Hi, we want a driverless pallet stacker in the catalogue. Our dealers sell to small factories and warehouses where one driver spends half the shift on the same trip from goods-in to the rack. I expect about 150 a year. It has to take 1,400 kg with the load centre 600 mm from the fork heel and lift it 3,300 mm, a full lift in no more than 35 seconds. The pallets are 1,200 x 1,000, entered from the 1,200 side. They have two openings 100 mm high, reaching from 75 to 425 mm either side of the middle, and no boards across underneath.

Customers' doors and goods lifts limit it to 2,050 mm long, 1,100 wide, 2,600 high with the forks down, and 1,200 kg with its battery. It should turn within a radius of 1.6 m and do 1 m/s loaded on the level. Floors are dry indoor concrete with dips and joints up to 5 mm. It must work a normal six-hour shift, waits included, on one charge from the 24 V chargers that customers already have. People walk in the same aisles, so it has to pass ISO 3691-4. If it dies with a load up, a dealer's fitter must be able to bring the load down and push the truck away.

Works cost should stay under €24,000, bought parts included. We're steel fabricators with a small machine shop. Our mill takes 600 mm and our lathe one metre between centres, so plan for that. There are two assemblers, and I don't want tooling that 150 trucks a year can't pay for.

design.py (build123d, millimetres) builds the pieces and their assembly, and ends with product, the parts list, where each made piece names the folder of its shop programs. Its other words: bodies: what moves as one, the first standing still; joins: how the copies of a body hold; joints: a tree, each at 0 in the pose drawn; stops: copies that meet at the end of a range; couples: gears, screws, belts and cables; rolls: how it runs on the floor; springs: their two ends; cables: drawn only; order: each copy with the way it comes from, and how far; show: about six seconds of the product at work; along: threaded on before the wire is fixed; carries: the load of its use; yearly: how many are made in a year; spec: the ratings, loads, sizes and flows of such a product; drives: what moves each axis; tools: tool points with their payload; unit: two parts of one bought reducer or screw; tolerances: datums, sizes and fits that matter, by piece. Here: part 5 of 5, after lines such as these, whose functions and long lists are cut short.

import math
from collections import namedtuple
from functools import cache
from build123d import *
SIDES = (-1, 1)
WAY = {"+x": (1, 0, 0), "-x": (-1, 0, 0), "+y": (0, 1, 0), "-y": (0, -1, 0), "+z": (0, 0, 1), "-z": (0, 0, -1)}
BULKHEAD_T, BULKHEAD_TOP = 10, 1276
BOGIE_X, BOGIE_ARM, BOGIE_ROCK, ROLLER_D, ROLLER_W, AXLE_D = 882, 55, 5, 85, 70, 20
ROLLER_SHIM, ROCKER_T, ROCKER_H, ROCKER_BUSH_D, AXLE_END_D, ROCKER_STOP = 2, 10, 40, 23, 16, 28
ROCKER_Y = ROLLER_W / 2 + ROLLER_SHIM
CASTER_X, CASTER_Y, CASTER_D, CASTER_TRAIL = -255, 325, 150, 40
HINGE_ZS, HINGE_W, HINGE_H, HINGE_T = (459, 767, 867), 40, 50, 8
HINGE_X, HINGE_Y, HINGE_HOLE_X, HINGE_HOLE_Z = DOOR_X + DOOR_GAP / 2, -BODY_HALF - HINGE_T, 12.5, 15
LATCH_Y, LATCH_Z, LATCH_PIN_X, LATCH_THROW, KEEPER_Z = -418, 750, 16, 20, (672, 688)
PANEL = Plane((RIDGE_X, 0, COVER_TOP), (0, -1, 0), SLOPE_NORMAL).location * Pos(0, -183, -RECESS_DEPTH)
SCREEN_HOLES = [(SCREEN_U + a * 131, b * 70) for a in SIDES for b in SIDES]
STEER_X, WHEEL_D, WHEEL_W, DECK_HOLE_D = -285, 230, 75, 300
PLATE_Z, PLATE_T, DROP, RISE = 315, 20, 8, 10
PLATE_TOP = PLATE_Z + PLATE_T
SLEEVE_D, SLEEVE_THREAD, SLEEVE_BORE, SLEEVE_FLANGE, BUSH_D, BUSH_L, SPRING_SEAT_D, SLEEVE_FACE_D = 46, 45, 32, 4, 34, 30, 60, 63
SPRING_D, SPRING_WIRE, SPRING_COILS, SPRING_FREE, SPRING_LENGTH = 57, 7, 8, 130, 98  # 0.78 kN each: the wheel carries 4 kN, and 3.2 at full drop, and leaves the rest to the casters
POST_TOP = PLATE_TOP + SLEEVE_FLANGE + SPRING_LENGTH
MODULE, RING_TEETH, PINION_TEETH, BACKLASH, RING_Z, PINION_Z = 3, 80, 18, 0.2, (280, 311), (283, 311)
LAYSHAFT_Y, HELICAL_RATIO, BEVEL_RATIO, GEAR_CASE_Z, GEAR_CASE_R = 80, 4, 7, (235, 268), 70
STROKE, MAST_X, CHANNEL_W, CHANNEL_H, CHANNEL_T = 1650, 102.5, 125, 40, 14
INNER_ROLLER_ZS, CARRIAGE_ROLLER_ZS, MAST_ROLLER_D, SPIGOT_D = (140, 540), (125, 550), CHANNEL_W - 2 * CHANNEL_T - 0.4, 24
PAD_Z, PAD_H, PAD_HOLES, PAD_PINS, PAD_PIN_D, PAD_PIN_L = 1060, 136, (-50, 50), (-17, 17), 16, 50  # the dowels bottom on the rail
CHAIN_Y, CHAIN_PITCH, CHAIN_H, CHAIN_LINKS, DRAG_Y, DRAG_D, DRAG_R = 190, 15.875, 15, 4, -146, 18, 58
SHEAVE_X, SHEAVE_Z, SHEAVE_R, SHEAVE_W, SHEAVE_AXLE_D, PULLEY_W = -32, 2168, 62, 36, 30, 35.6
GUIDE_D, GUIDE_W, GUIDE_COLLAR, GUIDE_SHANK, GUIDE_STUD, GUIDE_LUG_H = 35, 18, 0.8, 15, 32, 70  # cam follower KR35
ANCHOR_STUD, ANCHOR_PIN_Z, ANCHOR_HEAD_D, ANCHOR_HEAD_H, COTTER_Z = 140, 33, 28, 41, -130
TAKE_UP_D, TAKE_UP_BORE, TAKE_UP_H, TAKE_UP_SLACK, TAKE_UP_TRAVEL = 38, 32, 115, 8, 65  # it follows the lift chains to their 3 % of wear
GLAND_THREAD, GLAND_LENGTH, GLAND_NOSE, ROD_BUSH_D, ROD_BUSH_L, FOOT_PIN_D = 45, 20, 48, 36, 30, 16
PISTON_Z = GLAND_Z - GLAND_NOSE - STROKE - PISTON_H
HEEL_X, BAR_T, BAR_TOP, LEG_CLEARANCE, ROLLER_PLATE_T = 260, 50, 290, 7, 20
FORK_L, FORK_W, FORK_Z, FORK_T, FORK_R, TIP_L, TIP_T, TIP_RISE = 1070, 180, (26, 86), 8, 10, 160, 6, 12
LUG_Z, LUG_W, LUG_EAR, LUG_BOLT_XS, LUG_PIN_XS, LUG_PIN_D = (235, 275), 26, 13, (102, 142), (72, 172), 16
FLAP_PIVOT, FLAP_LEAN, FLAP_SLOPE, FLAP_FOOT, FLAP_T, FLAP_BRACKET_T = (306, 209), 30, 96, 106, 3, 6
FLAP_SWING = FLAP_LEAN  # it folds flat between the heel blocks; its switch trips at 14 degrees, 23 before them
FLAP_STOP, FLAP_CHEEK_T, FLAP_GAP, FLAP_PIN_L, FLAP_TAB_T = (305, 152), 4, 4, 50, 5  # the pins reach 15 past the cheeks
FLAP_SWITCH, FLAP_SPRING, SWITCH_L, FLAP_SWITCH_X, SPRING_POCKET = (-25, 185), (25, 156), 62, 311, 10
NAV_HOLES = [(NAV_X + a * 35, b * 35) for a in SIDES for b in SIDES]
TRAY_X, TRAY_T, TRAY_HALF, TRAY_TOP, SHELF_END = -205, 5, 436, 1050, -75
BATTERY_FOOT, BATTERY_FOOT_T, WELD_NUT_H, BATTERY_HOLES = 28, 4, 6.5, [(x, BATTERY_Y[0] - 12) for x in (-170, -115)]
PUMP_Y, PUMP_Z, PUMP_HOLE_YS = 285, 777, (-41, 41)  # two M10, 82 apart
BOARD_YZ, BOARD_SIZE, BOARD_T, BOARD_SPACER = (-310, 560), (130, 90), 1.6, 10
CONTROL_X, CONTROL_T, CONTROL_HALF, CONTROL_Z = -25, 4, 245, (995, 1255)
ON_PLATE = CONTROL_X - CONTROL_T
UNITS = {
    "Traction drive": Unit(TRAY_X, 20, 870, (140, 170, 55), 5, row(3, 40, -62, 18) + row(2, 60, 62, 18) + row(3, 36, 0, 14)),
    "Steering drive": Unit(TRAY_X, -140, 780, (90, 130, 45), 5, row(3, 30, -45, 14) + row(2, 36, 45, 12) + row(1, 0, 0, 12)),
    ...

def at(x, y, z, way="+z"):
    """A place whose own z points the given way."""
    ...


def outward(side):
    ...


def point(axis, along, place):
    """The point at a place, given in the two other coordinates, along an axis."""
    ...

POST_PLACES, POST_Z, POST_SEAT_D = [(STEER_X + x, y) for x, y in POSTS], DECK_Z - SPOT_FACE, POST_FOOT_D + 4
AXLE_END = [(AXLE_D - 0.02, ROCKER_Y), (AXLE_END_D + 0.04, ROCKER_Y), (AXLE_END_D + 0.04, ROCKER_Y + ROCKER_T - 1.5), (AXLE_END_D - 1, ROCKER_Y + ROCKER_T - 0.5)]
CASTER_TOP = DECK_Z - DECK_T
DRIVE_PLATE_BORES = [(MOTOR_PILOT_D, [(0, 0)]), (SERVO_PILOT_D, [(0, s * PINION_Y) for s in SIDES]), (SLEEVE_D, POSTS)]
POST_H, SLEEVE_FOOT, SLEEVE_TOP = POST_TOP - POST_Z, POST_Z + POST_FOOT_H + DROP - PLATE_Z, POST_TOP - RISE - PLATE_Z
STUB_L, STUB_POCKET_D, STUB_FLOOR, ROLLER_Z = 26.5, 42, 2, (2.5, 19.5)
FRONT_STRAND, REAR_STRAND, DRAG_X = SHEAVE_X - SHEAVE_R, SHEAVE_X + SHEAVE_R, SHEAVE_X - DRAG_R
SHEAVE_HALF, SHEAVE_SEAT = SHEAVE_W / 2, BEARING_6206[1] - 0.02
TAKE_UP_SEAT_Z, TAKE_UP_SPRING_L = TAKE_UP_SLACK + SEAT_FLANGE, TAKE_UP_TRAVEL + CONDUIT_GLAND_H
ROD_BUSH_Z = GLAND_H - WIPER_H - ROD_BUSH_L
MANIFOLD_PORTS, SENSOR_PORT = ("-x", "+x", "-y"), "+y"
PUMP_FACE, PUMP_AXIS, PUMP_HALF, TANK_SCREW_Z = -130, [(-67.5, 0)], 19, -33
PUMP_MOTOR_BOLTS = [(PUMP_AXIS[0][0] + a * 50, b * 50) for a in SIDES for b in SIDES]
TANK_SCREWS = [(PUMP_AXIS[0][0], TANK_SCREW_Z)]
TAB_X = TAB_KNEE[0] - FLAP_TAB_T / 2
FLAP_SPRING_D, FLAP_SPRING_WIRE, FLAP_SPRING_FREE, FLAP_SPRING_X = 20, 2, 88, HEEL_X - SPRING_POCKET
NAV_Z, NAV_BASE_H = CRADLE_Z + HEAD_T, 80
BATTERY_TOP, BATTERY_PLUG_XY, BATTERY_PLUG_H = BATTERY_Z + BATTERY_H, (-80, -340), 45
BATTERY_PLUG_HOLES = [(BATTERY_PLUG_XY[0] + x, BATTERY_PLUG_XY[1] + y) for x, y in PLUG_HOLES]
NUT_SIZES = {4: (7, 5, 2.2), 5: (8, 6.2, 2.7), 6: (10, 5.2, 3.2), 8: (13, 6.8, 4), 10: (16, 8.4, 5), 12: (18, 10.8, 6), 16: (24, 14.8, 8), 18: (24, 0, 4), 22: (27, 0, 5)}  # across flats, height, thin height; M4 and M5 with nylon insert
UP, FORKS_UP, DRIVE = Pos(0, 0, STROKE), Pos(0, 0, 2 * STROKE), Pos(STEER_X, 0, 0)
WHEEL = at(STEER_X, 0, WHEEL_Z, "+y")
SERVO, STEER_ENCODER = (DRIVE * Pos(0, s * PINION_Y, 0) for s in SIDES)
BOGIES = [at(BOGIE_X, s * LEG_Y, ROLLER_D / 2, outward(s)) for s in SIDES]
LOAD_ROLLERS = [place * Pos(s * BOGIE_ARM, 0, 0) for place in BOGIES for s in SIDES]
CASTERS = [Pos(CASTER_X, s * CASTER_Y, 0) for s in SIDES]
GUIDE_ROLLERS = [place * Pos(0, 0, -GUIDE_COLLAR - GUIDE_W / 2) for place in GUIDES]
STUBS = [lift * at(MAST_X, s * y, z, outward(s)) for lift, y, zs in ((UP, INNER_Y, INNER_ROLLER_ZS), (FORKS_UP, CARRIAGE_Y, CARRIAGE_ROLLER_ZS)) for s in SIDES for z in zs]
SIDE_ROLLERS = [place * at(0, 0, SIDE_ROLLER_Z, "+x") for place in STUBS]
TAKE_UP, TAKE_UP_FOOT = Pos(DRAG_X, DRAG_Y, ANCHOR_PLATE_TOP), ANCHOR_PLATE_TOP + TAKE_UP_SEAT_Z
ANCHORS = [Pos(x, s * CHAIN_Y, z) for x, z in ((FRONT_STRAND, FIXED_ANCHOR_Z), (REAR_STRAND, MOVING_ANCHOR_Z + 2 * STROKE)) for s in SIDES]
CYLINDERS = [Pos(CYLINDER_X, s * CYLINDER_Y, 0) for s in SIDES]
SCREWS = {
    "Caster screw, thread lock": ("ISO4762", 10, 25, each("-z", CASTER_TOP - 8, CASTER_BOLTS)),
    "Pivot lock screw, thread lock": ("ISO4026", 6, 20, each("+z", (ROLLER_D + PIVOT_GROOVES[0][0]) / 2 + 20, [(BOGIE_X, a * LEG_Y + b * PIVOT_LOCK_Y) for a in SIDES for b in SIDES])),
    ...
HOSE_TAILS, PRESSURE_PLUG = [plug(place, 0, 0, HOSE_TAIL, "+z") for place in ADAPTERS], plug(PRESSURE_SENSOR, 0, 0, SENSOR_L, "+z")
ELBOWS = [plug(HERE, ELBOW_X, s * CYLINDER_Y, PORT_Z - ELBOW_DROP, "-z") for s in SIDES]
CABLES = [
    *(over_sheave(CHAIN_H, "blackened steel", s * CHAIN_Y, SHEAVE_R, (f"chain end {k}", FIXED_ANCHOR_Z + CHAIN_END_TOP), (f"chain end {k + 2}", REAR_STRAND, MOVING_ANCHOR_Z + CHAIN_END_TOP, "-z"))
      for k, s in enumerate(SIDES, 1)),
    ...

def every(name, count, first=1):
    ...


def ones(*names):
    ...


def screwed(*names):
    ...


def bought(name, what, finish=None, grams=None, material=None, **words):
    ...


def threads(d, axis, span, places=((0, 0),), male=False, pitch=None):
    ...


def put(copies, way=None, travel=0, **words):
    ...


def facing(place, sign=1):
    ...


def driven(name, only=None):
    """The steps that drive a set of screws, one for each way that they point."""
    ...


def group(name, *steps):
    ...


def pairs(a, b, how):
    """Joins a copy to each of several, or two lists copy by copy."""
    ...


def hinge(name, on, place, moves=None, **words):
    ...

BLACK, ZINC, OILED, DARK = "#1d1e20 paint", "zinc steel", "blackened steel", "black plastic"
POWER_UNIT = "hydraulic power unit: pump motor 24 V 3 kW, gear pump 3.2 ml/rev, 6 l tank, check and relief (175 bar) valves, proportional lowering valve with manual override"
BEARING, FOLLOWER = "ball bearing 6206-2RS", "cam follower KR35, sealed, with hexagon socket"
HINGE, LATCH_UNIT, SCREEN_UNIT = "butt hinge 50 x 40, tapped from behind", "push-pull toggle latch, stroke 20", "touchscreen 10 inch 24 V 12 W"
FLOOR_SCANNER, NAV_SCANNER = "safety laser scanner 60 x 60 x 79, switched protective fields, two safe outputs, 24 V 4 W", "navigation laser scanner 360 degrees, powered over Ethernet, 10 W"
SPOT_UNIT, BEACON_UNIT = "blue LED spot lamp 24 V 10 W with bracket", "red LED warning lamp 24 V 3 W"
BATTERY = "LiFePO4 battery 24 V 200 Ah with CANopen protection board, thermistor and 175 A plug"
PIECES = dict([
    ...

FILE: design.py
    bought("Guide roller stud", FOLLOWER, "steel", 100, threads=threads(16, "z", (GUIDE_SHANK, GUIDE_STUD), male=True, pitch=1.5)), bought("Guide roller", FOLLOWER, "steel", 75),
    bought("Stub circlip", "circlip DIN 471 60 x 2", OILED, 13, "spring steel", flexible=True),
    bought("Sheave bearing inner ring", BEARING, "steel", 80), bought("Sheave bearing outer ring", BEARING, "steel", 120),
    bought("Sheave circlip", "circlip DIN 471 30 x 1.5", OILED, 3, "spring steel", flexible=True),
    bought("Chain end", "end links of a leaf chain LH1044, pitch 15.875, 66 kN", OILED),
    bought("Anchor pin", "hardened anchor pin for a leaf chain LH1044, with head and groove", OILED, 8),
    bought("Anchor circlip", "circlip DIN 471 6 x 0.7", OILED, 0.1, "spring steel", flexible=True),
    bought("Anchor nut", "ISO4032 M16", ZINC), bought("Anchor lock nut", "ISO4035 M16", ZINC), bought("Anchor jam nut", "ISO4035 M16", ZINC),
    bought("Spring cotter", "spring cotter DIN 11024 2.5", ZINC, 3.5, "spring steel", flexible=True),
    bought("Cylinder circlip", "circlip DIN 471 16 x 1", ZINC, 1, "spring steel", flexible=True),
    bought("Bleed screw", "bleed screw M6 with cone seat", ZINC, 4, threads=threads(6, "z", (3, -7), male=True)),
    bought("Rod wiper", "rod wiper 32 x 40 x 6, press-in", "black rubber", 4, "rubber NBR"),
    bought("Piston seal", "piston U-cup seal 40 x 30 x 8 with fabric back, 250 bar", "black rubber", 5, "rubber NBR"),
    bought("Piston guide band", "guide tape 15 x 1.5, filled PTFE", "brown plastic", 6, "PTFE", flexible=True),
    bought("Piston sealing washer", "bonded sealing washer M12", ZINC, 2),
    bought("Port elbow", "hose burst valve with swivel elbow, M16 x 1.5 with captive seal", ZINC, 140, threads=threads(16, "z", (0, -11), male=True, pitch=1.5)),
    bought("Hose adapter", "hose adapter M16 x 1.5 with captive seal, and end fitting for DN6", ZINC, 90, threads=threads(16, "z", (0, -11), male=True, pitch=1.5)),
    bought("Pressure sensor", "pressure sensor 250 bar, two channels, 24 V, M16 x 1.5 with captive seal", "stainless steel", 80, threads=threads(16, "z", (0, -11), male=True, pitch=1.5)),
    bought("Pump valve block", POWER_UNIT, "aluminium", 3800, threads=[
        *threads(10, "x", (0, -20), [(y, 0) for y in PUMP_HOLE_YS]), *threads(6, "z", (PUMP_HALF, PUMP_HALF - 14), PUMP_MOTOR_BOLTS), *(t for s in SIDES for t in threads(6, "y", (s * 55, s * 43), TANK_SCREWS))]),
    bought("Pump tank", POWER_UNIT, "#e8e4d8 plastic", 1800), bought("Pump motor", POWER_UNIT, "black paint", 12000),
    bought("Fork tip sensor", "photoelectric sensor M18 x 1, 24 V", "nickel", 60, threads=threads(18, "z", (1, 52), male=True, pitch=1)),
    bought("Tip sensor nut", "sensor nut M18 x 1", "nickel", 7, threads=threads(18, "z", (0, NUT_SIZES[18][2]), pitch=1)),
    bought("Flap pin", f"ISO2338 8x{FLAP_PIN_L}"), bought("Flap washer", "ISO7089 M8"), bought("Lug dowel", f"ISO2338 {LUG_PIN_D}x45"), bought("Pad dowel", f"ISO2338 {PAD_PIN_D}x{PAD_PIN_L}"), bought("Cradle nut", "ISO7040 M5"),
    bought("Battery nut", "weld nut DIN 929 M8, bare", "steel", 6, threads=threads(8, "z", (0, WELD_NUT_H))),
    bought("Battery runner", "self-adhesive slide strip UHMW-PE 20 x 3, cut to length and punched", "white plastic", 36),
    bought("Junction box", "sensor junction box IP67, three ports", "dark grey plastic", 250),
    bought("Wire post", "draw-wire anchor post M6", ZINC, 25, threads=threads(6, "z", (0, -9), male=True)),
    bought("Height encoder", "draw-wire absolute encoder 4 m, CANopen Safety", "aluminium", 900),
    bought("Navigation scanner", NAV_SCANNER, "dark grey paint", 700, threads=threads(5, "z", (NAV_Z, NAV_Z + 10), NAV_HOLES)),
    bought("Navigation scanner window", NAV_SCANNER, DARK, 100),
    bought("Blue spot lamp", SPOT_UNIT, "black paint", 380, threads=threads(8, "z", (0, 14), male=True)), bought("Blue spot lens", SPOT_UNIT, "#4a50ff plastic", 20),
    bought("Red lamp", BEACON_UNIT, DARK, 80, threads=threads(8, "z", (0, 14), male=True)), bought("Red lamp lens", BEACON_UNIT, "#ff3020 plastic", 40),
    bought("Lamp nut, thread lock", "ISO4032 M8"), bought("Bezel washer", "ISO7089 M4"), bought("Bezel nut", "ISO10511 M4"),
    bought("Battery", BATTERY, "#25303c paint", 69000, threads=threads(6, "z", (BATTERY_TOP, BATTERY_TOP - 12), BATTERY_PLUG_HOLES)), bought("Battery plug", BATTERY, "red plastic", 300),
    bought("Traction drive", "AC motor controller 24 V 250 A with safe torque off", "aluminium", 1700),
    bought("Steering drive", "servo drive 24 V 50 A with safe torque off", "dark grey paint", 600),
    bought("Line contactor", "DC contactor 24 V 250 A with suppressed coil and three load studs", DARK, 700),
    bought("Fuse block", "fuse block: 175 A main, 40 A steering, 15 A control", DARK, 220),
    bought("Negative bar", "insulated bus bar 250 A", DARK, 300),
    bought("Converter", "DC/DC converter 24 V to 24 V 200 W with key input", "aluminium", 600),
    bought("Fan", "fan 80 x 25, 24 V 2 W", DARK, 90),
    bought("Board spacer", "hexagon spacer M3 x 10, male-female", "brass", 2, threads=threads(3, "z", (0, -TRAY_T), male=True) + threads(3, "z", (BOARD_SPACER, 3))),
    bought("Plate spacer", "hexagon spacer M6 x 15, male-female", ZINC, 10, threads=threads(6, "z", (0, -8), male=True) + threads(6, "z", (-BULKHEAD_T - CONTROL_X, 3))),
    bought("Navigation computer", "fanless industrial computer 24 V 35 W", "dark grey paint", 1500),
    bought("Vehicle controller", "vehicle controller 24 V 8 W, CANopen and Ethernet", "aluminium", 800),
    bought("Safety controller", "two-channel safety controller 24 V 6 W with relay, encoder, analogue and CANopen Safety modules", "yellow plastic", 450),
    bought("Network switch", "Ethernet switch 24 V 3 W, with a booster for 30 W of power over Ethernet", "dark grey paint", 250),
    bought("Radio", "wireless LAN client, powered over Ethernet, 4 W", "white plastic", 200),
    bought("Speaker", "voice alarm 24 V 5 W", DARK, 200),
    bought("Touchscreen", SCREEN_UNIT, DARK, 900, threads=threads(3, "z", (0, -8), SCREEN_HOLES)), bought("Screen glass", SCREEN_UNIT, "#8d9bb8 plastic", 200),
    *(bought(name, what, finish, 60, threads=threads(22, "z", (0, -16), male=True, pitch=1)) for name, what, finish in (
        ("Stop button", "emergency stop button 22 mm, two break contacts", "red plastic"), ("Reset button", "push button 22 mm", "stainless steel"), ("Key switch", "key switch 22 mm with key", DARK))),
    bought("Button nut", "panel nut M22 x 1", DARK, 3, threads=threads(22, "z", (0, NUT_SIZES[22][2]), pitch=1)),
    *(bought(name, HINGE, "#d9dadc paint", 40, threads=threads(5, "y", (HINGE_T, 1), [(side * HINGE_HOLE_X, s * HINGE_HOLE_Z) for s in SIDES])) for name, side in (("Hinge wall leaf", -1), ("Hinge door leaf", 1))),
    bought("Latch base", LATCH_UNIT, ZINC, 80), bought("Latch bolt", LATCH_UNIT, ZINC, 40), bought("Latch handle", LATCH_UNIT, "#a3182a plastic", 15),
    *(bought(name, f"{standard} M{d}x{length}", ZINC if name.startswith(("Foot bolt", "Flap bracket", "Cradle", "Take-up")) else None) for name, (standard, d, length, _) in SCREWS.items()),
])

BODIES = {
    "frame": ["Bulkhead-1"],
    "drive plate": [*ones("Drive plate", "Slewing inner ring", "Traction motor", "Traction brake", "Traction encoder", "Steering servo", "Steering encoder"), *every("Guide sleeve", 4), *every("Sleeve nut, thread lock", 4), *every("Guide bush", 8),
                    *every("Steering stop", 2), *every("Proximity switch", 2), *every("Switch nut", 2), *screwed("Ring screw, thread lock", "Motor screw", "Servo screw")],
    "steering": [*ones("Slewing gear ring", "Gearbox housing", "Wheel shaft seal"), *every("Wheel taper bearing", 2), *screwed("Gearbox screw, thread lock")],
    "drive wheel": [*ones("Gearbox output", "Drive wheel hub", "Drive tyre"), *screwed("Wheel screw, thread lock")],
    "layshaft": ones("Gearbox layshaft"),
    "traction rotor": ones("Traction rotor", "Gearbox input"),
    "steering pinion": ones("Steering servo shaft", "Steering pinion", "Pinion washer", "Pinion screw, thread lock"),
    "encoder pinion": ones("Encoder pinion"),
    **{f"caster {part} {k}": [f"Caster {part}-{k}"] for k in (1, 2) for part in ("fork", "wheel")},
    **{f"bogie {k}": [*(copy for name in ("Rocker", "Rocker bush", "Roller axle") for copy in every(name, 2, 2 * k - 1)),
                      *(copy for name in ("Roller bearing inner ring", "Roller shim") for copy in every(name, 4, 4 * k - 3))] for k in (1, 2)},
    **{f"load roller {k}": [f"Load roller hub-{k}", f"Load roller tyre-{k}", *every("Roller bearing outer ring", 2, 2 * k - 1)] for k in range(1, 5)},
    "inner mast": [*ones("Top plate", "Bottom tie", "Long sheave axle", "Short sheave axle"), *screwed("Piston screw, thread lock", "Rod screw, thread lock"), *every("Sheave spacer", 6), *every("Chain keeper", 3),
                   *(copy for name in ("Inner rail", "Sheave cheek", "Sheave circlip", "Piston rod", "Piston", "Piston seal", "Piston guide band", "Piston sealing washer") for copy in every(name, 2)),
                   *(copy for name in ("Stub axle", "Stub shim", "Side roller holder", "Mast roller inner ring", "Stub circlip", "Sheave bearing inner ring") for copy in every(name, 4))],
    "carriage": [*ones("Carriage plate", "Backrest hoop", "Flap spring", "Junction box", "Wire post"), "Proximity switch-4", "Switch nut-4",
                 *every("Fork strip", 4), *every("Flap pin", 4), *every("Flap washer", 4), *every("Lug dowel", 4), *screwed("Lug bolt, thread lock", "Junction screw, thread lock", "Flap bracket screw, thread lock"),
                 *(copy for name in ("Roller plate", "Fork", "Heel block", "Heel gusset", "Fork tip band", "Fork tip plate", "Fork conduit", "Fork tip sensor", "Tip sensor nut", "Chain lug", "Flap bracket") for copy in every(name, 2)),
                 *(copy for name in ("Stub axle", "Stub shim", "Side roller holder", "Mast roller inner ring", "Stub circlip") for copy in every(name, 4, 5)),
                 *(copy for name in ("Chain anchor", "Anchor pin", "Anchor circlip", "Anchor nut", "Anchor lock nut", "Anchor jam nut", "Spring cotter") for copy in every(name, 2, 3))],
    **{f"{name.lower()} {k}": [f"{name}-{k}"] for name, count in (("Mast roller", 8), ("Side roller", 8), ("Chain end", 4)) for k in range(1, count + 1)},
    "take-up": ones("Take-up seat", "Conduit gland"),
    **{f"guide roller {k}": [f"Guide roller-{k}"] for k in (1, 2)},
    **{f"sheave {k}": [f"Chain sheave-{k}", *every("Sheave bearing outer ring", 2, 2 * k - 1)] for k in (1, 2)},
    "cable pulley": ones("Cable pulley"),
    "load flap": [*ones("Load flap", "Flap spring tab", "Spring seat screw, thread lock"), *every("Flap cheek", 2)],
    "door": [*ones("Door", "Latch keeper"), *every("Hinge door leaf", 3), *screwed("Door hinge screw, thread lock")],
    "latch": ones("Latch bolt", "Latch handle"),
}

# All welds are MAG fillet or butt welds, and the butts are bevelled with the grinder; trunnions and stub axles are plug welded as well
# Each mast stage is welded in a jig and straightened until its webs are parallel within 0.5; the side rollers' shims take up its width
JOINS = [
    *pairs("Cross member-1", ones("Near leg", "Far leg"), "weld"), *pairs(ones("Near leg", "Far leg"), every("Roller box", 2), "weld"),
    *pairs("Bulkhead-1", [*ones("Near leg", "Far leg", "Cross member", "Deck", "Chassis shell"), *every("Leg gusset", 2), *every("Ledge", 2)], "weld"),
    *pairs(every("Leg gusset", 2), ones("Near leg", "Far leg"), "weld"), *pairs("Deck-1", every("Leg gusset", 2), "weld"),
    *pairs("Root wall-1", [*ones("Near leg", "Far leg", "Deck", "Chassis shell"), *every("Leg gusset", 2)], "weld"),
    *(join for other in (ones("Near leg", "Far leg"), "Bulkhead-1", "Chassis shell-1") for join in pairs(other, every("Jack pad", 2), "weld")),
    *pairs("Chassis shell-1", [*ones("Deck", "Plug bracket", "Door post"), *every("Ledge", 2), *every("Cleat", 2), *every("Wall cleat", 2)], "weld"),
    ["Deck-1", "Door post-1", "weld"], ["Scanner visor-1", "Visor seat-1", "weld"],
    *pairs("Drive plate-1", every("Steering stop", 2), "weld"), *pairs("Battery tray-1", [*every("Battery hook", 2), *every("Battery nut", 2)], "weld"),
    *(join for name in ("Trunnion", "Mast pad", "Cylinder seat", "Guide lug", "Clamp bracket") for join in pairs(every("Outer rail", 2), every(name, 2), "weld")),
    *(join for name in ("Outer rail", "Cylinder seat") for join in pairs(2 * every(name, 2), every("Seat gusset", 4), "weld")),
    *pairs("Bridge-1", [*every("Outer rail", 2), "Anchor plate-1"], "weld"), *pairs("Anchor plate-1", [*every("Outer rail", 2), *every("Guide lug", 2), "Take-up tube-1"], "weld"),
    *pairs("Top plate-1", [*every("Inner rail", 2), *every("Sheave cheek", 2), *every("Chain keeper", 3)], "weld"), *pairs("Bottom tie-1", every("Inner rail", 2), "weld"),
    *pairs(every("Inner rail", 2), every("Sheave cheek", 2), "weld"),
    *pairs([f"{name}-{k}" for name in ("Inner rail", "Roller plate") for k in (1, 1, 2, 2)], every("Stub axle", 8), "weld"),
    *pairs("Carriage plate-1", [*every("Roller plate", 2), *every("Fork", 2), *every("Fork strip", 4), *every("Heel block", 2), *every("Heel gusset", 2), "Backrest hoop-1"], "weld"),
    *pairs(every("Fork", 2), every("Heel gusset", 2), "weld"),
    *pairs(every("Fork", 2), every("Fork conduit", 2), "weld"), *pairs([f"Flap bracket-{k}" for k in (1, 1, 2, 2)], every("Flap pin", 4), "weld"),
    *pairs([f"Fork-{k}" for k in (1, 1, 2, 2)], every("Fork strip", 4), "weld"),
    *pairs(every("Fork", 2), every("Fork tip plate", 2), "weld"), *pairs(every("Fork", 2), every("Fork tip band", 2), "weld"), *pairs(every("Fork tip plate", 2), every("Fork tip band", 2), "weld"),
    *pairs(every("Cylinder barrel", 2), every("Cylinder base", 2), "weld"),
    *pairs("Head shell-1", ones("Head back", "Head floor"), "weld"),
    *pairs("Load flap-1", [*every("Flap cheek", 2), "Flap spring tab-1"], "weld"), ["Door-1", "Latch keeper-1", "weld"],
    *pairs(2 * every("Guide sleeve", 4), every("Guide bush", 8), "press"), *pairs(every("Rocker", 4), every("Rocker bush", 4), "press"),
    *(join for k in range(1, 5) for join in pairs(f"Roller axle-{k}", every("Rocker", 2, 1 if k < 3 else 3), "press")),
    *pairs([f"Roller plate-{k}" for k in (1, 1, 2, 2)], every("Lug dowel", 4), "press"), *pairs([f"Mast pad-{k}" for k in (1, 1, 2, 2)], every("Pad dowel", 4), "press"),
    ["Traction rotor-1", "Gearbox input-1", "press"],
    *pairs([f"Load roller hub-{k // 2}" for k in range(2, 10)], every("Roller bearing outer ring", 8), "press"),
    *pairs([f"Chain sheave-{k}" for k in (1, 1, 2, 2)], every("Sheave bearing outer ring", 4), "press"),
    *(join for name in ("Rod wiper", "Rod bush") for join in pairs(every("Cylinder gland", 2), every(name, 2), "press")),
    ["Bumper rail-1", "Safety edge-1", "snap"], *pairs("Rail conduit-1", every("Cable clip", 2), "tie"),
    *pairs("Cover-1", [*every("Nose block", 2), *every("Hood block", 2)], "glue"),
    *pairs([f"Outer rail-{k}" for k in (1, 1, 2, 2)], every("Cable clip", 4), "glue"),
    *pairs("Battery tray-1", every("Battery runner", 2), "glue"), ["Ledge-1", "Battery runner-3", "glue"],
]

JOINTS = [
    {"name": "suspension", "type": "slide", "on": "frame", "moves": "drive plate", "at": (STEER_X, 0, PLATE_Z), "axis": WAY["+z"], "range": [-DROP, RISE]},
    hinge("steer", "drive plate", DRIVE * Pos(0, 0, RING_Z[0]), "steering", range=[-90, 90]),
    hinge("traction", "steering", WHEEL, "drive wheel"),
    hinge("layshaft", "steering", DRIVE * Pos(0, LAYSHAFT_Y, GEAR_CASE_Z[0])),
    hinge("traction rotor", "steering", DRIVE * Pos(0, 0, GEAR_CASE_Z[1])),
    hinge("steering pinion", "drive plate", SERVO * Pos(0, 0, PLATE_TOP)),
    hinge("encoder pinion", "drive plate", STEER_ENCODER * Pos(0, 0, PLATE_TOP)),
    *(hinge(f"caster fork {k}", "frame", place * Pos(0, 0, CASTER_TOP - 20)) for k, place in enumerate(CASTERS, 1)),
    *(hinge(f"caster wheel {k}", f"caster fork {k}", place * at(CASTER_TRAIL, 0, CASTER_D / 2, "+y")) for k, place in enumerate(CASTERS, 1)),
    *(hinge(f"bogie {k}", "frame", place, range=[-BOGIE_ROCK, BOGIE_ROCK]) for k, place in enumerate(BOGIES, 1)),
    *(hinge(f"load roller {k}", f"bogie {(k + 1) // 2}", place) for k, place in enumerate(LOAD_ROLLERS, 1)),
    {"name": "mast", "type": "slide", "on": "frame", "moves": "inner mast", "at": (MAST_X, 0, STROKE + sum(INNER_ROLLER_ZS) / 2), "axis": WAY["+z"], "range": [-STROKE, 0]},
    {"name": "carriage", "type": "slide", "on": "inner mast", "moves": "carriage", "at": (MAST_X, 0, 2 * STROKE + sum(CARRIAGE_ROLLER_ZS) / 2), "axis": WAY["+z"], "range": [-STROKE, 0]},
    *(hinge(f"mast roller {k}", "inner mast" if k < 5 else "carriage", place * Pos(0, 0, sum(ROLLER_Z) / 2)) for k, place in enumerate(STUBS, 1)),
    *(hinge(f"side roller {k}", "inner mast" if k < 5 else "carriage", place) for k, place in enumerate(SIDE_ROLLERS, 1)),
    *(hinge(f"chain end {k}", "frame" if k < 3 else "carriage", place * at(0, 0, ANCHOR_PIN_Z, "+y"), range=[-5, 5], holds_by="load") for k, place in enumerate(ANCHORS, 1)),  # the chain's pull lines it up
    {"name": "take-up", "type": "slide", "on": "frame", "moves": "take-up", "at": (DRAG_X, DRAG_Y, TAKE_UP_FOOT), "axis": WAY["+z"], "range": [-TAKE_UP_SLACK, TAKE_UP_TRAVEL]},
    *(hinge(f"guide roller {k}", "frame", place) for k, place in enumerate(GUIDE_ROLLERS, 1)),
    *(hinge(f"sheave {k}", "inner mast", UP * at(SHEAVE_X, s * CHAIN_Y, SHEAVE_Z, "+y")) for k, s in enumerate(SIDES, 1)),
    hinge("cable pulley", "inner mast", UP * at(SHEAVE_X, DRAG_Y, SHEAVE_Z, "+y")),
    hinge("load flap", "carriage", FORKS_UP * at(*point("y", 0, FLAP_PIVOT), "+y"), range=[0, FLAP_SWING]),
    hinge("door", "frame", at(HINGE_X, HINGE_Y, HINGE_ZS[1], "-z"), range=[0, 180], after={"latch": LATCH_THROW}, holds_by="hand"),
    {"name": "latch", "type": "slide", "on": "frame", "moves": "latch", "at": (LATCH_PIN_X, LATCH_Y, LATCH_Z), "axis": WAY["+z"], "range": [0, LATCH_THROW], "holds_by": ones("Latch base", "Latch bolt")},  # its toggle locks past centre
]


def load_roller_steps(k, s):
    bearings = [put([f"Roller bearing {side} ring-{n}" for side in ("inner", "outer")], outward(way), 20) for n, way in ((2 * k - 1, -s), (2 * k, s))]
    return [group(f"load roller {k}", put([f"Load roller hub-{k}", f"Load roller tyre-{k}"]), *bearings),
            put(f"Roller axle-{k}", outward(s), 15), *(put(copy, outward(s), 90) for copy in (f"Roller shim-{2 * k - 1}", f"@load roller {k}", f"Roller shim-{2 * k}"))]


def bogie_steps(k):
    s, inner, outer = SIDES[k - 1], 2 * k - 1, 2 * k
    return [group(f"bogie {k}", put(f"Rocker-{inner}"), put(f"Rocker bush-{inner}", outward(-s), 15), *load_roller_steps(inner, s), *load_roller_steps(outer, s),
                  put(f"Rocker-{outer}", outward(s), 15), put(f"Rocker bush-{outer}", outward(s), 15)),
            put(f"@bogie {k}", "+z", 90), put(f"Bogie pivot-{k}", outward(s), 130)]


def mast_roller_steps(first):
    sets = ("Mast roller", "Mast roller inner ring"), ("Stub circlip",), ("Stub shim",), ("Side roller holder", "Side roller")
    return [put([f"{name}-{k}" for name in names], facing(STUBS[k - 1]), 30) for k in range(first, first + 4) for names in sets]


def sheave_steps(k, axle):
    s, bearing = SIDES[k - 1], lambda n: [f"Sheave bearing {side} ring-{n}" for side in ("inner", "outer")]
    return [group(f"sheave {k}", put(f"Chain sheave-{k}"), put(bearing(2 * k - 1), outward(s), 20), put(f"Sheave spacer-{k}", outward(-s), 25), put(bearing(2 * k), outward(-s), 20)),
            put(axle, outward(s), 115), put(f"Sheave spacer-{k + 2}", outward(-s), 100), put(f"@sheave {k}", outward(-s), 100)]


def fork_steps(k):
    return [group(f"fork {k}", put(f"Fork-{k}"), put(every("Fork strip", 2, 2 * k - 1), "-z", 60), put(f"Fork tip plate-{k}", "+x", 20), put(f"Fork tip band-{k}", "-z", 60),
                  put(f"Fork conduit-{k}", outward(SIDES[k - 1]), 30)), put(f"@fork {k}", "+x", 30)]


def cylinder_steps(k):
    s = SIDES[k - 1]
    return [group(f"rod {k}", put(f"Piston-{k}"), put(f"Piston seal-{k}", "-z", 20), put(f"Piston guide band-{k}", in_place="wound"), put(f"Piston rod-{k}", "+z", 35),
                  put(f"Piston sealing washer-{k}", "-z", 20), *driven("Piston screw, thread lock", [k])),
            group(f"gland {k}", put(f"Cylinder gland-{k}"), put(f"Rod bush-{k}", "+z", 40), put(f"Rod wiper-{k}", "+z", 10)),
            group(f"cylinder {k}", put(f"Cylinder barrel-{k}"), put(f"Cylinder base-{k}", "-z", 40),
                  put(f"@rod {k}", "+z", 130), put(f"@gland {k}", "+z", STROKE + 110), put(f"Port elbow-{k}", "-x", 15), put(f"Bleed screw-{k}", "+x", 15)),
            put(f"@cylinder {k}", path=[(0, 0, 35), (0, s * 200, 0)]), put(f"Cylinder circlip-{k}", "-z", 10)]


def clamp_steps(k):
    return [group(f"clamp screw {k}", put(f"Clamp screw-{k}"), put(f"Clamp lock nut-{k}", "+x", 30)), put(f"@clamp screw {k}", "-x", 25)]


def anchor_steps(k):
    return [group(f"anchor {k}", put(f"Chain anchor-{k}"), put(f"Anchor lock nut-{k}", "-z", 95), put(f"Chain end-{k}", "+z", 25), put(f"Anchor pin-{k}", "-y", 35), put(f"Anchor circlip-{k}", "+y", 8)),
            put(f"@anchor {k}", "+z", 300), put(f"Anchor nut-{k}", "-z", 65), put(f"Anchor jam nut-{k}", "-z", 50), put(f"Spring cotter-{k}", "-y", 30)]


def lug_steps(k):
    return [group(f"lug {k}", put(f"Chain lug-{k}"), *anchor_steps(k + 2)), put(f"@lug {k}", path=[(0, -60 * SIDES[k - 1], 0), (0, 0, -100), (-250, 0, 0)])]


def bracket_steps(k):
    way = outward(SIDES[k - 1])
    return [group(f"flap bracket {k}", put(f"Flap bracket-{k}"), put(every("Flap pin", 2, 2 * k - 1), way, FLAP_PIN_L + 3)),
            *(put(f"Flap washer-{n}", "+z", 80) for n in (2 * k - 1, 2 * k)), put(f"@flap bracket {k}", way, FLAP_PIN_L + 3), *driven("Flap bracket screw, thread lock", (2 * k - 1, 2 * k))]


def both_sides(name, travel, first=1):
    return [put(f"{name}-{k}", outward(s), travel) for k, s in enumerate(SIDES, first)]


def units_on(x):
    return [f"{name}-1" for name, unit in UNITS.items() if unit.x == x]


NORMAL, INWARD = facing(PANEL), facing(PANEL, -1)
DOOR_OPEN = {copy: (-230, -120, 0) for copy in BODIES["door"]}
# Each weldment is painted before anything is screwed or pressed to it; the steps leave the paint shop out
ORDER = [
    group("chassis",
          put("Cross member-1"), put("Near leg-1", "-y", 20), put("Far leg-1", "+y", 20), put(every("Roller box", 2), "+x", 20),
          put("Bulkhead-1", "+z", 60), put(every("Leg gusset", 2), "-x", 130), put("Root wall-1", "-x", 20),
          put("Jack pad-1", "-y", 120), put("Jack pad-2", "+y", 120), put("Deck-1", "-x", 160),
          put(every("Ledge", 2), "-x", 20), put("Chassis shell-1", "-x", 480), put(ones("Cleat", "Wall cleat"), "+y", 20), put(["Cleat-2", "Wall cleat-2"], "-y", 20),
          put(ones("Door post", "Plug bracket"), "+y", 20)),
    put("@chassis"),
    *bogie_steps(1), *bogie_steps(2), *driven("Pivot lock screw, thread lock"), *driven("Bogie stop screw, thread lock"),
    group("floor scanner", put("Scanner visor-1"), put("Visor seat-1", "+z", 10), put(ones("Floor scanner", "Floor scanner window"), "-x", 80), *driven("Floor scanner screw, thread lock")),
    put("@floor scanner", "-x", 80), *driven("Visor screw"), *driven("Nose screw, thread lock"), put(every("Plate grommet", 8), "+z", 25), put("Battery runner-3", "-x", 520),
    *(put([f"Caster {part}-{k}" for part in ("plate", "fork", "wheel")], "-z", 200) for k in (1, 2)), *driven("Caster screw, thread lock"),
    put("Bumper rail-1", "-x", 480), *driven("Bumper screw"), put("Safety edge-1", "-x", 520), put(every("Edge end cap", 2), "+x", 20), *driven("End cap screw, thread lock"),
    put("Speaker-1", "+z", 20), *driven("Speaker screw, thread lock"),
    put("Charging plug-1", "+y", 90), *driven("Plug screw"), put([*every("Bulkhead grommet", 5), *every("Sling hole plug", 2)], "+x", 20),
    put("Proximity switch-3", "+x", 50), put("Switch nut-3", "+x", 25), put("Height encoder-1", "+z", 20), *driven("Height encoder screw, thread lock"),
    group("manifold", put("Manifold-1"), *(put(f"Hose adapter-{k}", way, 15) for k, way in enumerate(MANIFOLD_PORTS, 1)), put("Pressure sensor-1", SENSOR_PORT, 15)),
    put("@manifold", path=[(0, 0, 30), (-400, 0, 0)]), *driven("Manifold screw"),
    group("servo", put(ones("Steering servo", "Steering servo shaft")), put("Steering pinion-1", "-z", 35), put("Pinion washer-1", "-z", 10), *driven("Pinion screw, thread lock")),
    group("drive unit",
          put("Drive plate-1"), put(every("Steering stop", 2), "-z", 25), put(every("Guide sleeve", 4), "+z", 110), put(every("Sleeve nut, thread lock", 4), "-z", 90),
          put(every("Guide bush", 4), "-z", 35), put(every("Guide bush", 4, 5), "+z", 35),
          put(ones("Slewing inner ring", "Slewing gear ring"), "-z", 80), *driven("Ring screw, thread lock"),
          put(every("Proximity switch", 2), "-z", 30), put(every("Switch nut", 2), "-z", 50),
          put([*ones("Gearbox housing", "Gearbox input", "Gearbox layshaft", "Gearbox output", "Wheel shaft seal"), *every("Wheel taper bearing", 2)], "-z", 70), *driven("Gearbox screw, thread lock"),
          put(ones("Drive wheel hub", "Drive tyre"), "-y", 100), *driven("Wheel screw, thread lock"),
          put(ones("Traction motor", "Traction rotor", "Traction brake", "Traction encoder"), "+z", 70), *driven("Motor screw"),
          put("@servo", "+z", 70), put(ones("Steering encoder", "Encoder pinion"), "+z", 50), *driven("Servo screw"),
          put(every("Guide post", 4), "-z", 230), put(every("Drive spring", 4), "+z", 110), put(every("Spring cap", 4), "+z", 20), *driven("Spring cap screw, thread lock")),
    put("@drive unit", "+z", 1300), put(every("Post washer", 4), "-z", 10), *driven("Post screw, thread lock"),

    group("outer mast",
          put("Bridge-1"), put("Anchor plate-1", "-z", 30), put(every("Outer rail", 2), "+x", 60), put(every("Mast pad", 2), "-x", 20),
          *(step for name in ("Trunnion", "Cylinder seat", "Seat gusset", "Clamp bracket") for step in both_sides(name, 50)), *both_sides("Seat gusset", 50, 3), put([*every("Guide lug", 2), "Take-up tube-1"], "+z", 110)),
    put(every("Foot block", 2), "+z", 20), put("@outer mast", path=[(0, 0, 25), (60, 0, 0)]), *both_sides("Foot block", 50, 3), *driven("Foot bolt"), *driven("Pad bolt, thread lock"), put(every("Pad dowel", 4), "-x", PAD_PIN_L + 5),
    group("take-up", put("Take-up seat-1"), put("Conduit gland-1", "+z", 15)),
    put("@take-up", "+z", 130), put("Take-up spring-1", "+z", 110), put("Take-up cap-1", "+z", 15), *driven("Take-up screw, thread lock"),
    *cylinder_steps(1), *cylinder_steps(2), *clamp_steps(1), *clamp_steps(2), put(every("U-bolt", 2), "+x", 130), put(every("U-bolt nut, thread lock", 4), "-x", 70),
    group("flap", put("Load flap-1"), *both_sides("Flap cheek", 10), put("Flap spring tab-1", "-x", 60), *driven("Spring seat screw, thread lock")),
    group("carriage",
          put("Carriage plate-1"), put(every("Roller plate", 2), "-x", 20), put("Backrest hoop-1", "+z", 220),
          *(put(f"Stub axle-{k}", facing(STUBS[k - 1]), 15) for k in range(5, 9)), *fork_steps(1), *fork_steps(2),
          put([*every("Heel block", 2), *every("Heel gusset", 2)], "+x", 20), *mast_roller_steps(5),
          put(every("Fork tip sensor", 2), "+x", 60), put(every("Tip sensor nut", 2), "-x", 60), put("Flap spring-1", "+x", 50), put("Proximity switch-4", "+x", 20), put("Switch nut-4", "+x", 55),
          put("Wire post-1", "-x", 15), put("Junction box-1", "+y", 20), *driven("Junction screw, thread lock"),
          put("@flap", "+x", 150), *bracket_steps(1), *bracket_steps(2)),

    group("inner mast",
          put("Top plate-1"), put(every("Inner rail", 2), "-z", 20), put("Bottom tie-1", "-x", 20), put(every("Sheave cheek", 2), "-x", 90), put(every("Chain keeper", 3), "-x", 30),
          *(put(f"Stub axle-{k}", facing(STUBS[k - 1]), 15) for k in range(1, 5)), *mast_roller_steps(1),
          *sheave_steps(1, "Long sheave axle-1"), put("Sheave spacer-5", "+y", 60), put("Sheave spacer-6", "+y", 60), put("Cable pulley-1", "+y", 50), put("Sheave circlip-1", "+y", 10),
          *sheave_steps(2, "Short sheave axle-1"), put("Sheave circlip-2", "-y", 10),
          put("@carriage", "-z", 2200), *lug_steps(1), *lug_steps(2), *driven("Lug bolt, thread lock"), *(put(every("Lug dowel", 2, 2 * k - 1), outward(-s), 50) for k, s in enumerate(SIDES, 1))),
    put("@inner mast", "+z", 600),
    *driven("Rod screw, thread lock"), *(put([f"Guide roller stud-{k}", f"Guide roller-{k}"], outward(-s), 110) for k, s in enumerate(SIDES, 1)),
    *anchor_steps(1), *anchor_steps(2), put(every("Plate grommet", 2, 9), "+z", 25), put(every("Cable clip", 4), "-x", 20), put("Rail conduit-1", in_place="tied"),
    group("cradle", put("Scanner cradle-1"), put(ones("Navigation scanner", "Navigation scanner window"), "+z", 60), *driven("Navigation scanner screw, thread lock")),
    group("head",
          put("Head shell-1"), put("Head floor-1", "+z", 130), put("Head back-1", "+x", 20), put("Head grommet-1", "-z", 15),
          put(ones("Blue spot lamp", "Blue spot lens"), "-z", 220), put(ones("Red lamp", "Red lamp lens"), "-z", 220), put(every("Lamp nut, thread lock", 2), "+z", 20),
          put("@cradle", "+z", 90), *driven("Cradle screw"), put("Cradle nut-1", "+y", 10), put("Cradle nut-2", "-y", 10)),
    put("@head", "-x", 30), *driven("Head screw, thread lock"),

    put(ones("Latch base", "Latch bolt", "Latch handle"), "+x", 30), *driven("Latch screw, thread lock"),
    group("door", put("Door-1"), put("Latch keeper-1", "+x", 10),
          *(put([f"Hinge wall leaf-{k}", f"Hinge door leaf-{k}"], "-y", 10) for k in (1, 2, 3)), *driven("Door hinge screw, thread lock")),
    put("@door", "-y", 70, aside={copy: (0, 0, LATCH_THROW) for copy in BODIES["latch"]}), put(screwed("Wall hinge screw, thread lock"), path=[(0, 60, 0), (0, 0, 900)]),
    group("power unit", put(ones("Pump valve block", "Pump tank", "Pump motor")), *driven("Pump motor screw"), *driven("Tank screw")),
    group("tray",
          put("Battery tray-1"), put(every("Battery hook", 2), "+z", 10), put(every("Battery nut", 2), "-z", 10), put(every("Battery runner", 2), "-y", 30), put(every("Tray grommet", 2), "-x", 15), put("@power unit", "-x", 20), *driven("Pump screw, thread lock"),
          put([*units_on(TRAY_X), "Fan-1"], "-x", 20), *driven("Switchgear screw, thread lock"), *driven("Converter screw, thread lock"), *driven("Fan screw"),
          put(every("Board spacer", 4), "-x", 10), put("Output board-1", "-x", 10), *driven("Board screw")),
    put("@tray", "+z", 930), *driven("Shelf screw, thread lock"), *driven("Partition screw, thread lock"),
    group("controls", put("Control plate-1"), put(units_on(ON_PLATE), "-x", 20), *driven("Controller screw, thread lock")),
    put(every("Plate spacer", 4), "-x", 15), put("@controls", path=[(-10, 0, 0), (0, 0, 290)]), *driven("Control plate screw, thread lock"),
    group("battery", put(ones("Battery", "Battery plug")), *driven("Battery plug screw")),
    put("@battery", "-y", 720, aside=DOOR_OPEN), *driven("Battery screw, thread lock"), *driven("Battery stop screw"),
    group("panel", put("Bezel-1"), put(ones("Touchscreen", "Screen glass"), INWARD, 10), *driven("Screen screw"),
          put(ones("Stop button", "Reset button", "Key switch"), NORMAL, 50), put(every("Button nut", 3), INWARD, 50)),
    group("cover", put("Cover-1"), put([*every("Nose block", 2), *every("Hood block", 2)], "+x", 480), put("@panel", NORMAL, 70), *driven("Bezel screw"),
          put(every("Bezel washer", 4), INWARD, 12), put(every("Bezel nut", 4), INWARD, 10)),
    put("@cover", path=[(0, 0, 12), (-520, 0, 0)]), *driven("Hood screw"),
]

FORK_TOP, RAISED_SPRING = FORK_Z[1] + 2 * STROKE, (FLAP_SPRING[0], FLAP_SPRING[1] + 2 * STROKE)
product = {
    "name": "Autonomous stacker forklift robot",
    "yearly": 150,
    "pieces": PIECES,
    "bodies": BODIES,
    "joins": JOINS,
    "joints": JOINTS,
    "stops": [
        {"joint": "suspension", "at": -DROP, "between": ones("Guide sleeve", "Guide post")}, {"joint": "suspension", "at": RISE, "between": ones("Guide sleeve", "Spring cap")},
        *({"joint": f"bogie {k}", "at": s * BOGIE_ROCK, "between": [f"Rocker-{2 * k}", f"Bogie stop screw, thread lock-{2 * k}"]} for k in (1, 2) for s in SIDES),
        {"joint": "mast", "at": -STROKE, "between": ones("Top plate", "Outer rail")}, {"joint": "mast", "at": 0, "between": ones("Piston", "Cylinder gland")},
        {"joint": "take-up", "at": -TAKE_UP_SLACK, "between": ones("Take-up seat", "Anchor plate")}, {"joint": "take-up", "at": TAKE_UP_TRAVEL, "between": ones("Conduit gland", "Take-up cap")},
        {"joint": "load flap", "at": 0, "between": ["Flap cheek-1", "Flap pin-2"]}, {"joint": "load flap", "at": FLAP_SWING, "between": ["Flap cheek-1", "Flap pin-2"]},
        {"joint": "door", "at": 0, "between": ones("Door", "Bulkhead")}, {"joint": "door", "at": 180, "between": ones("Hinge door leaf", "Hinge wall leaf")},
    ],
    "couples": [
        {"follows": "carriage", "drive": "mast", "ratio": 1, "cable": True},
        {"follows": "steering pinion", "drive": "steer", "ratio": -RING_TEETH / PINION_TEETH, "between": ones("Steering pinion", "Slewing gear ring")},
        {"follows": "encoder pinion", "drive": "steer", "ratio": -RING_TEETH / PINION_TEETH, "between": ones("Encoder pinion", "Slewing gear ring")},
        {"follows": "layshaft", "drive": "traction", "ratio": -BEVEL_RATIO, "between": ones("Gearbox layshaft", "Gearbox output"), "unit": True},
        {"follows": "traction rotor", "drive": "layshaft", "ratio": -HELICAL_RATIO, "between": ones("Gearbox input", "Gearbox layshaft"), "unit": True},
    ],
    "drives": [
        {"joint": "traction", "by": ones("Traction motor", "Traction rotor"), "rated": 125, "peak": 380, "speed": 640, "brake": True, "with": "steer"},
        {"joint": "steer", "by": ones("Steering servo", "Steering servo shaft"), "rated": 200, "peak": 450, "speed": 60},
        {"joint": "mast", "by": ones("Cylinder barrel", "Piston rod"), "rated": 39500, "peak": 44000, "speed": 58, "brake": True},  # two bores of 40 where the relief starts to open, 157 bar, and at its 175; the rated load needs 143; the "brake" is the power unit's seat valves
    ],
    "tools": [{"on": "Fork-1", "at": (HEEL_X + 600, 0, FORK_TOP), "payload_kg": 1400}],  # the rated load centre; a pallet 1,000 deep that has folded the flap has its middle 44 nearer
    "rolls": {"along": WAY["+x"], "driven_by": "traction",
              "wheels": [["traction", "Drive tyre-1"], *([f"caster wheel {k}", f"Caster wheel-{k}"] for k in (1, 2)), *([f"load roller {k}", f"Load roller tyre-{k}"] for k in range(1, 5))]},
    "springs": [*({"copy": f"Drive spring-{k}", "from": ["frame", (x, y, POST_TOP)], "to": ["drive plate", (x, y, POST_TOP - SPRING_LENGTH)]} for k, (x, y) in enumerate(POST_PLACES, 1)),
                {"copy": "Flap spring-1", "from": ["carriage", (FLAP_SPRING_X, *RAISED_SPRING)], "to": ["load flap", (TAB_X, *RAISED_SPRING)]},
                {"copy": "Take-up spring-1", "from": ["frame", (DRAG_X, DRAG_Y, TAKE_UP_FOOT + TAKE_UP_SPRING_L)], "to": ["take-up", (DRAG_X, DRAG_Y, TAKE_UP_FOOT)]}],
    "tolerances": {
        "Chain sheave": {"features": [{"at": (0, 0, s * SHEAVE_HALF / 2), "d": SHEAVE_SEAT, "size": "JS7"} for s in SIDES]},  # N7 on 62
        "Guide sleeve": {"features": [{"at": (0, 0, z), "d": BUSH_D, "size": "H7"} for z in (SLEEVE_FOOT + BUSH_L / 2, SLEEVE_TOP - BUSH_L / 2)]},
        "Cylinder gland": {"features": [{"at": (0, 0, ROD_BUSH_Z + ROD_BUSH_L / 2), "d": ROD_BUSH_D, "size": "H7"}]},
        "Roller axle": {"features": [{"at": (AXLE_END[1][0] / 2, 0, s * (ROCKER_Y + ROCKER_T / 2)), "size": "js7"} for s in SIDES]},
        "together": [["Chain lug", "Roller plate"], ["Mast pad", "Bulkhead"]],
        "Drive plate": {"features": [{"at": (x, y, PLATE_Z + PLATE_T / 2), "d": d, "size": "H7", "position": 0.05} for d, places in DRIVE_PLATE_BORES for x, y in places]},
    },
    "cables": CABLES,
    "order": ORDER,
    "show": [{"move": {"mast": -STROKE}, "seconds": 1.8}, {"move": {"traction": -400}, "seconds": 1.2}, {"move": {"steer": 90}, "seconds": 0.5}, {"move": {"steer": 0}, "seconds": 0.5},
             {"move": {"traction": 0}, "seconds": 1.2}, {"move": {"mast": 0}, "seconds": 1.8}],
    "carries": [{"on": every("Fork", 2), "newtons": 13730}],
    # Watts and hours are the mean of a shift with its waits; without a pause it draws 1,100 W for nearly four hours.
    "spec": {"grams": 1000000, "volts": 24, "watts": 600, "run_hours": 6,
             "loads": [{"in": barrel, "bar": 220} for barrel in every("Cylinder barrel", 2)],  # proof pressure
             "flows": [{"of": "hydraulic oil", "bar": 175, "bore": 5, "in": tuple(start), "out": tuple(end)} for start, end in (
                 *((HOSE_TAILS[0].at - HOSE_TAILS[0].way * 3, tail.at - tail.way * 3) for tail in HOSE_TAILS[1:]),
                 *((elbow.at - elbow.way * 3, (place * Pos(0, 0, PISTON_Z)).position) for elbow, place in zip(ELBOWS, CYLINDERS)))]},
}
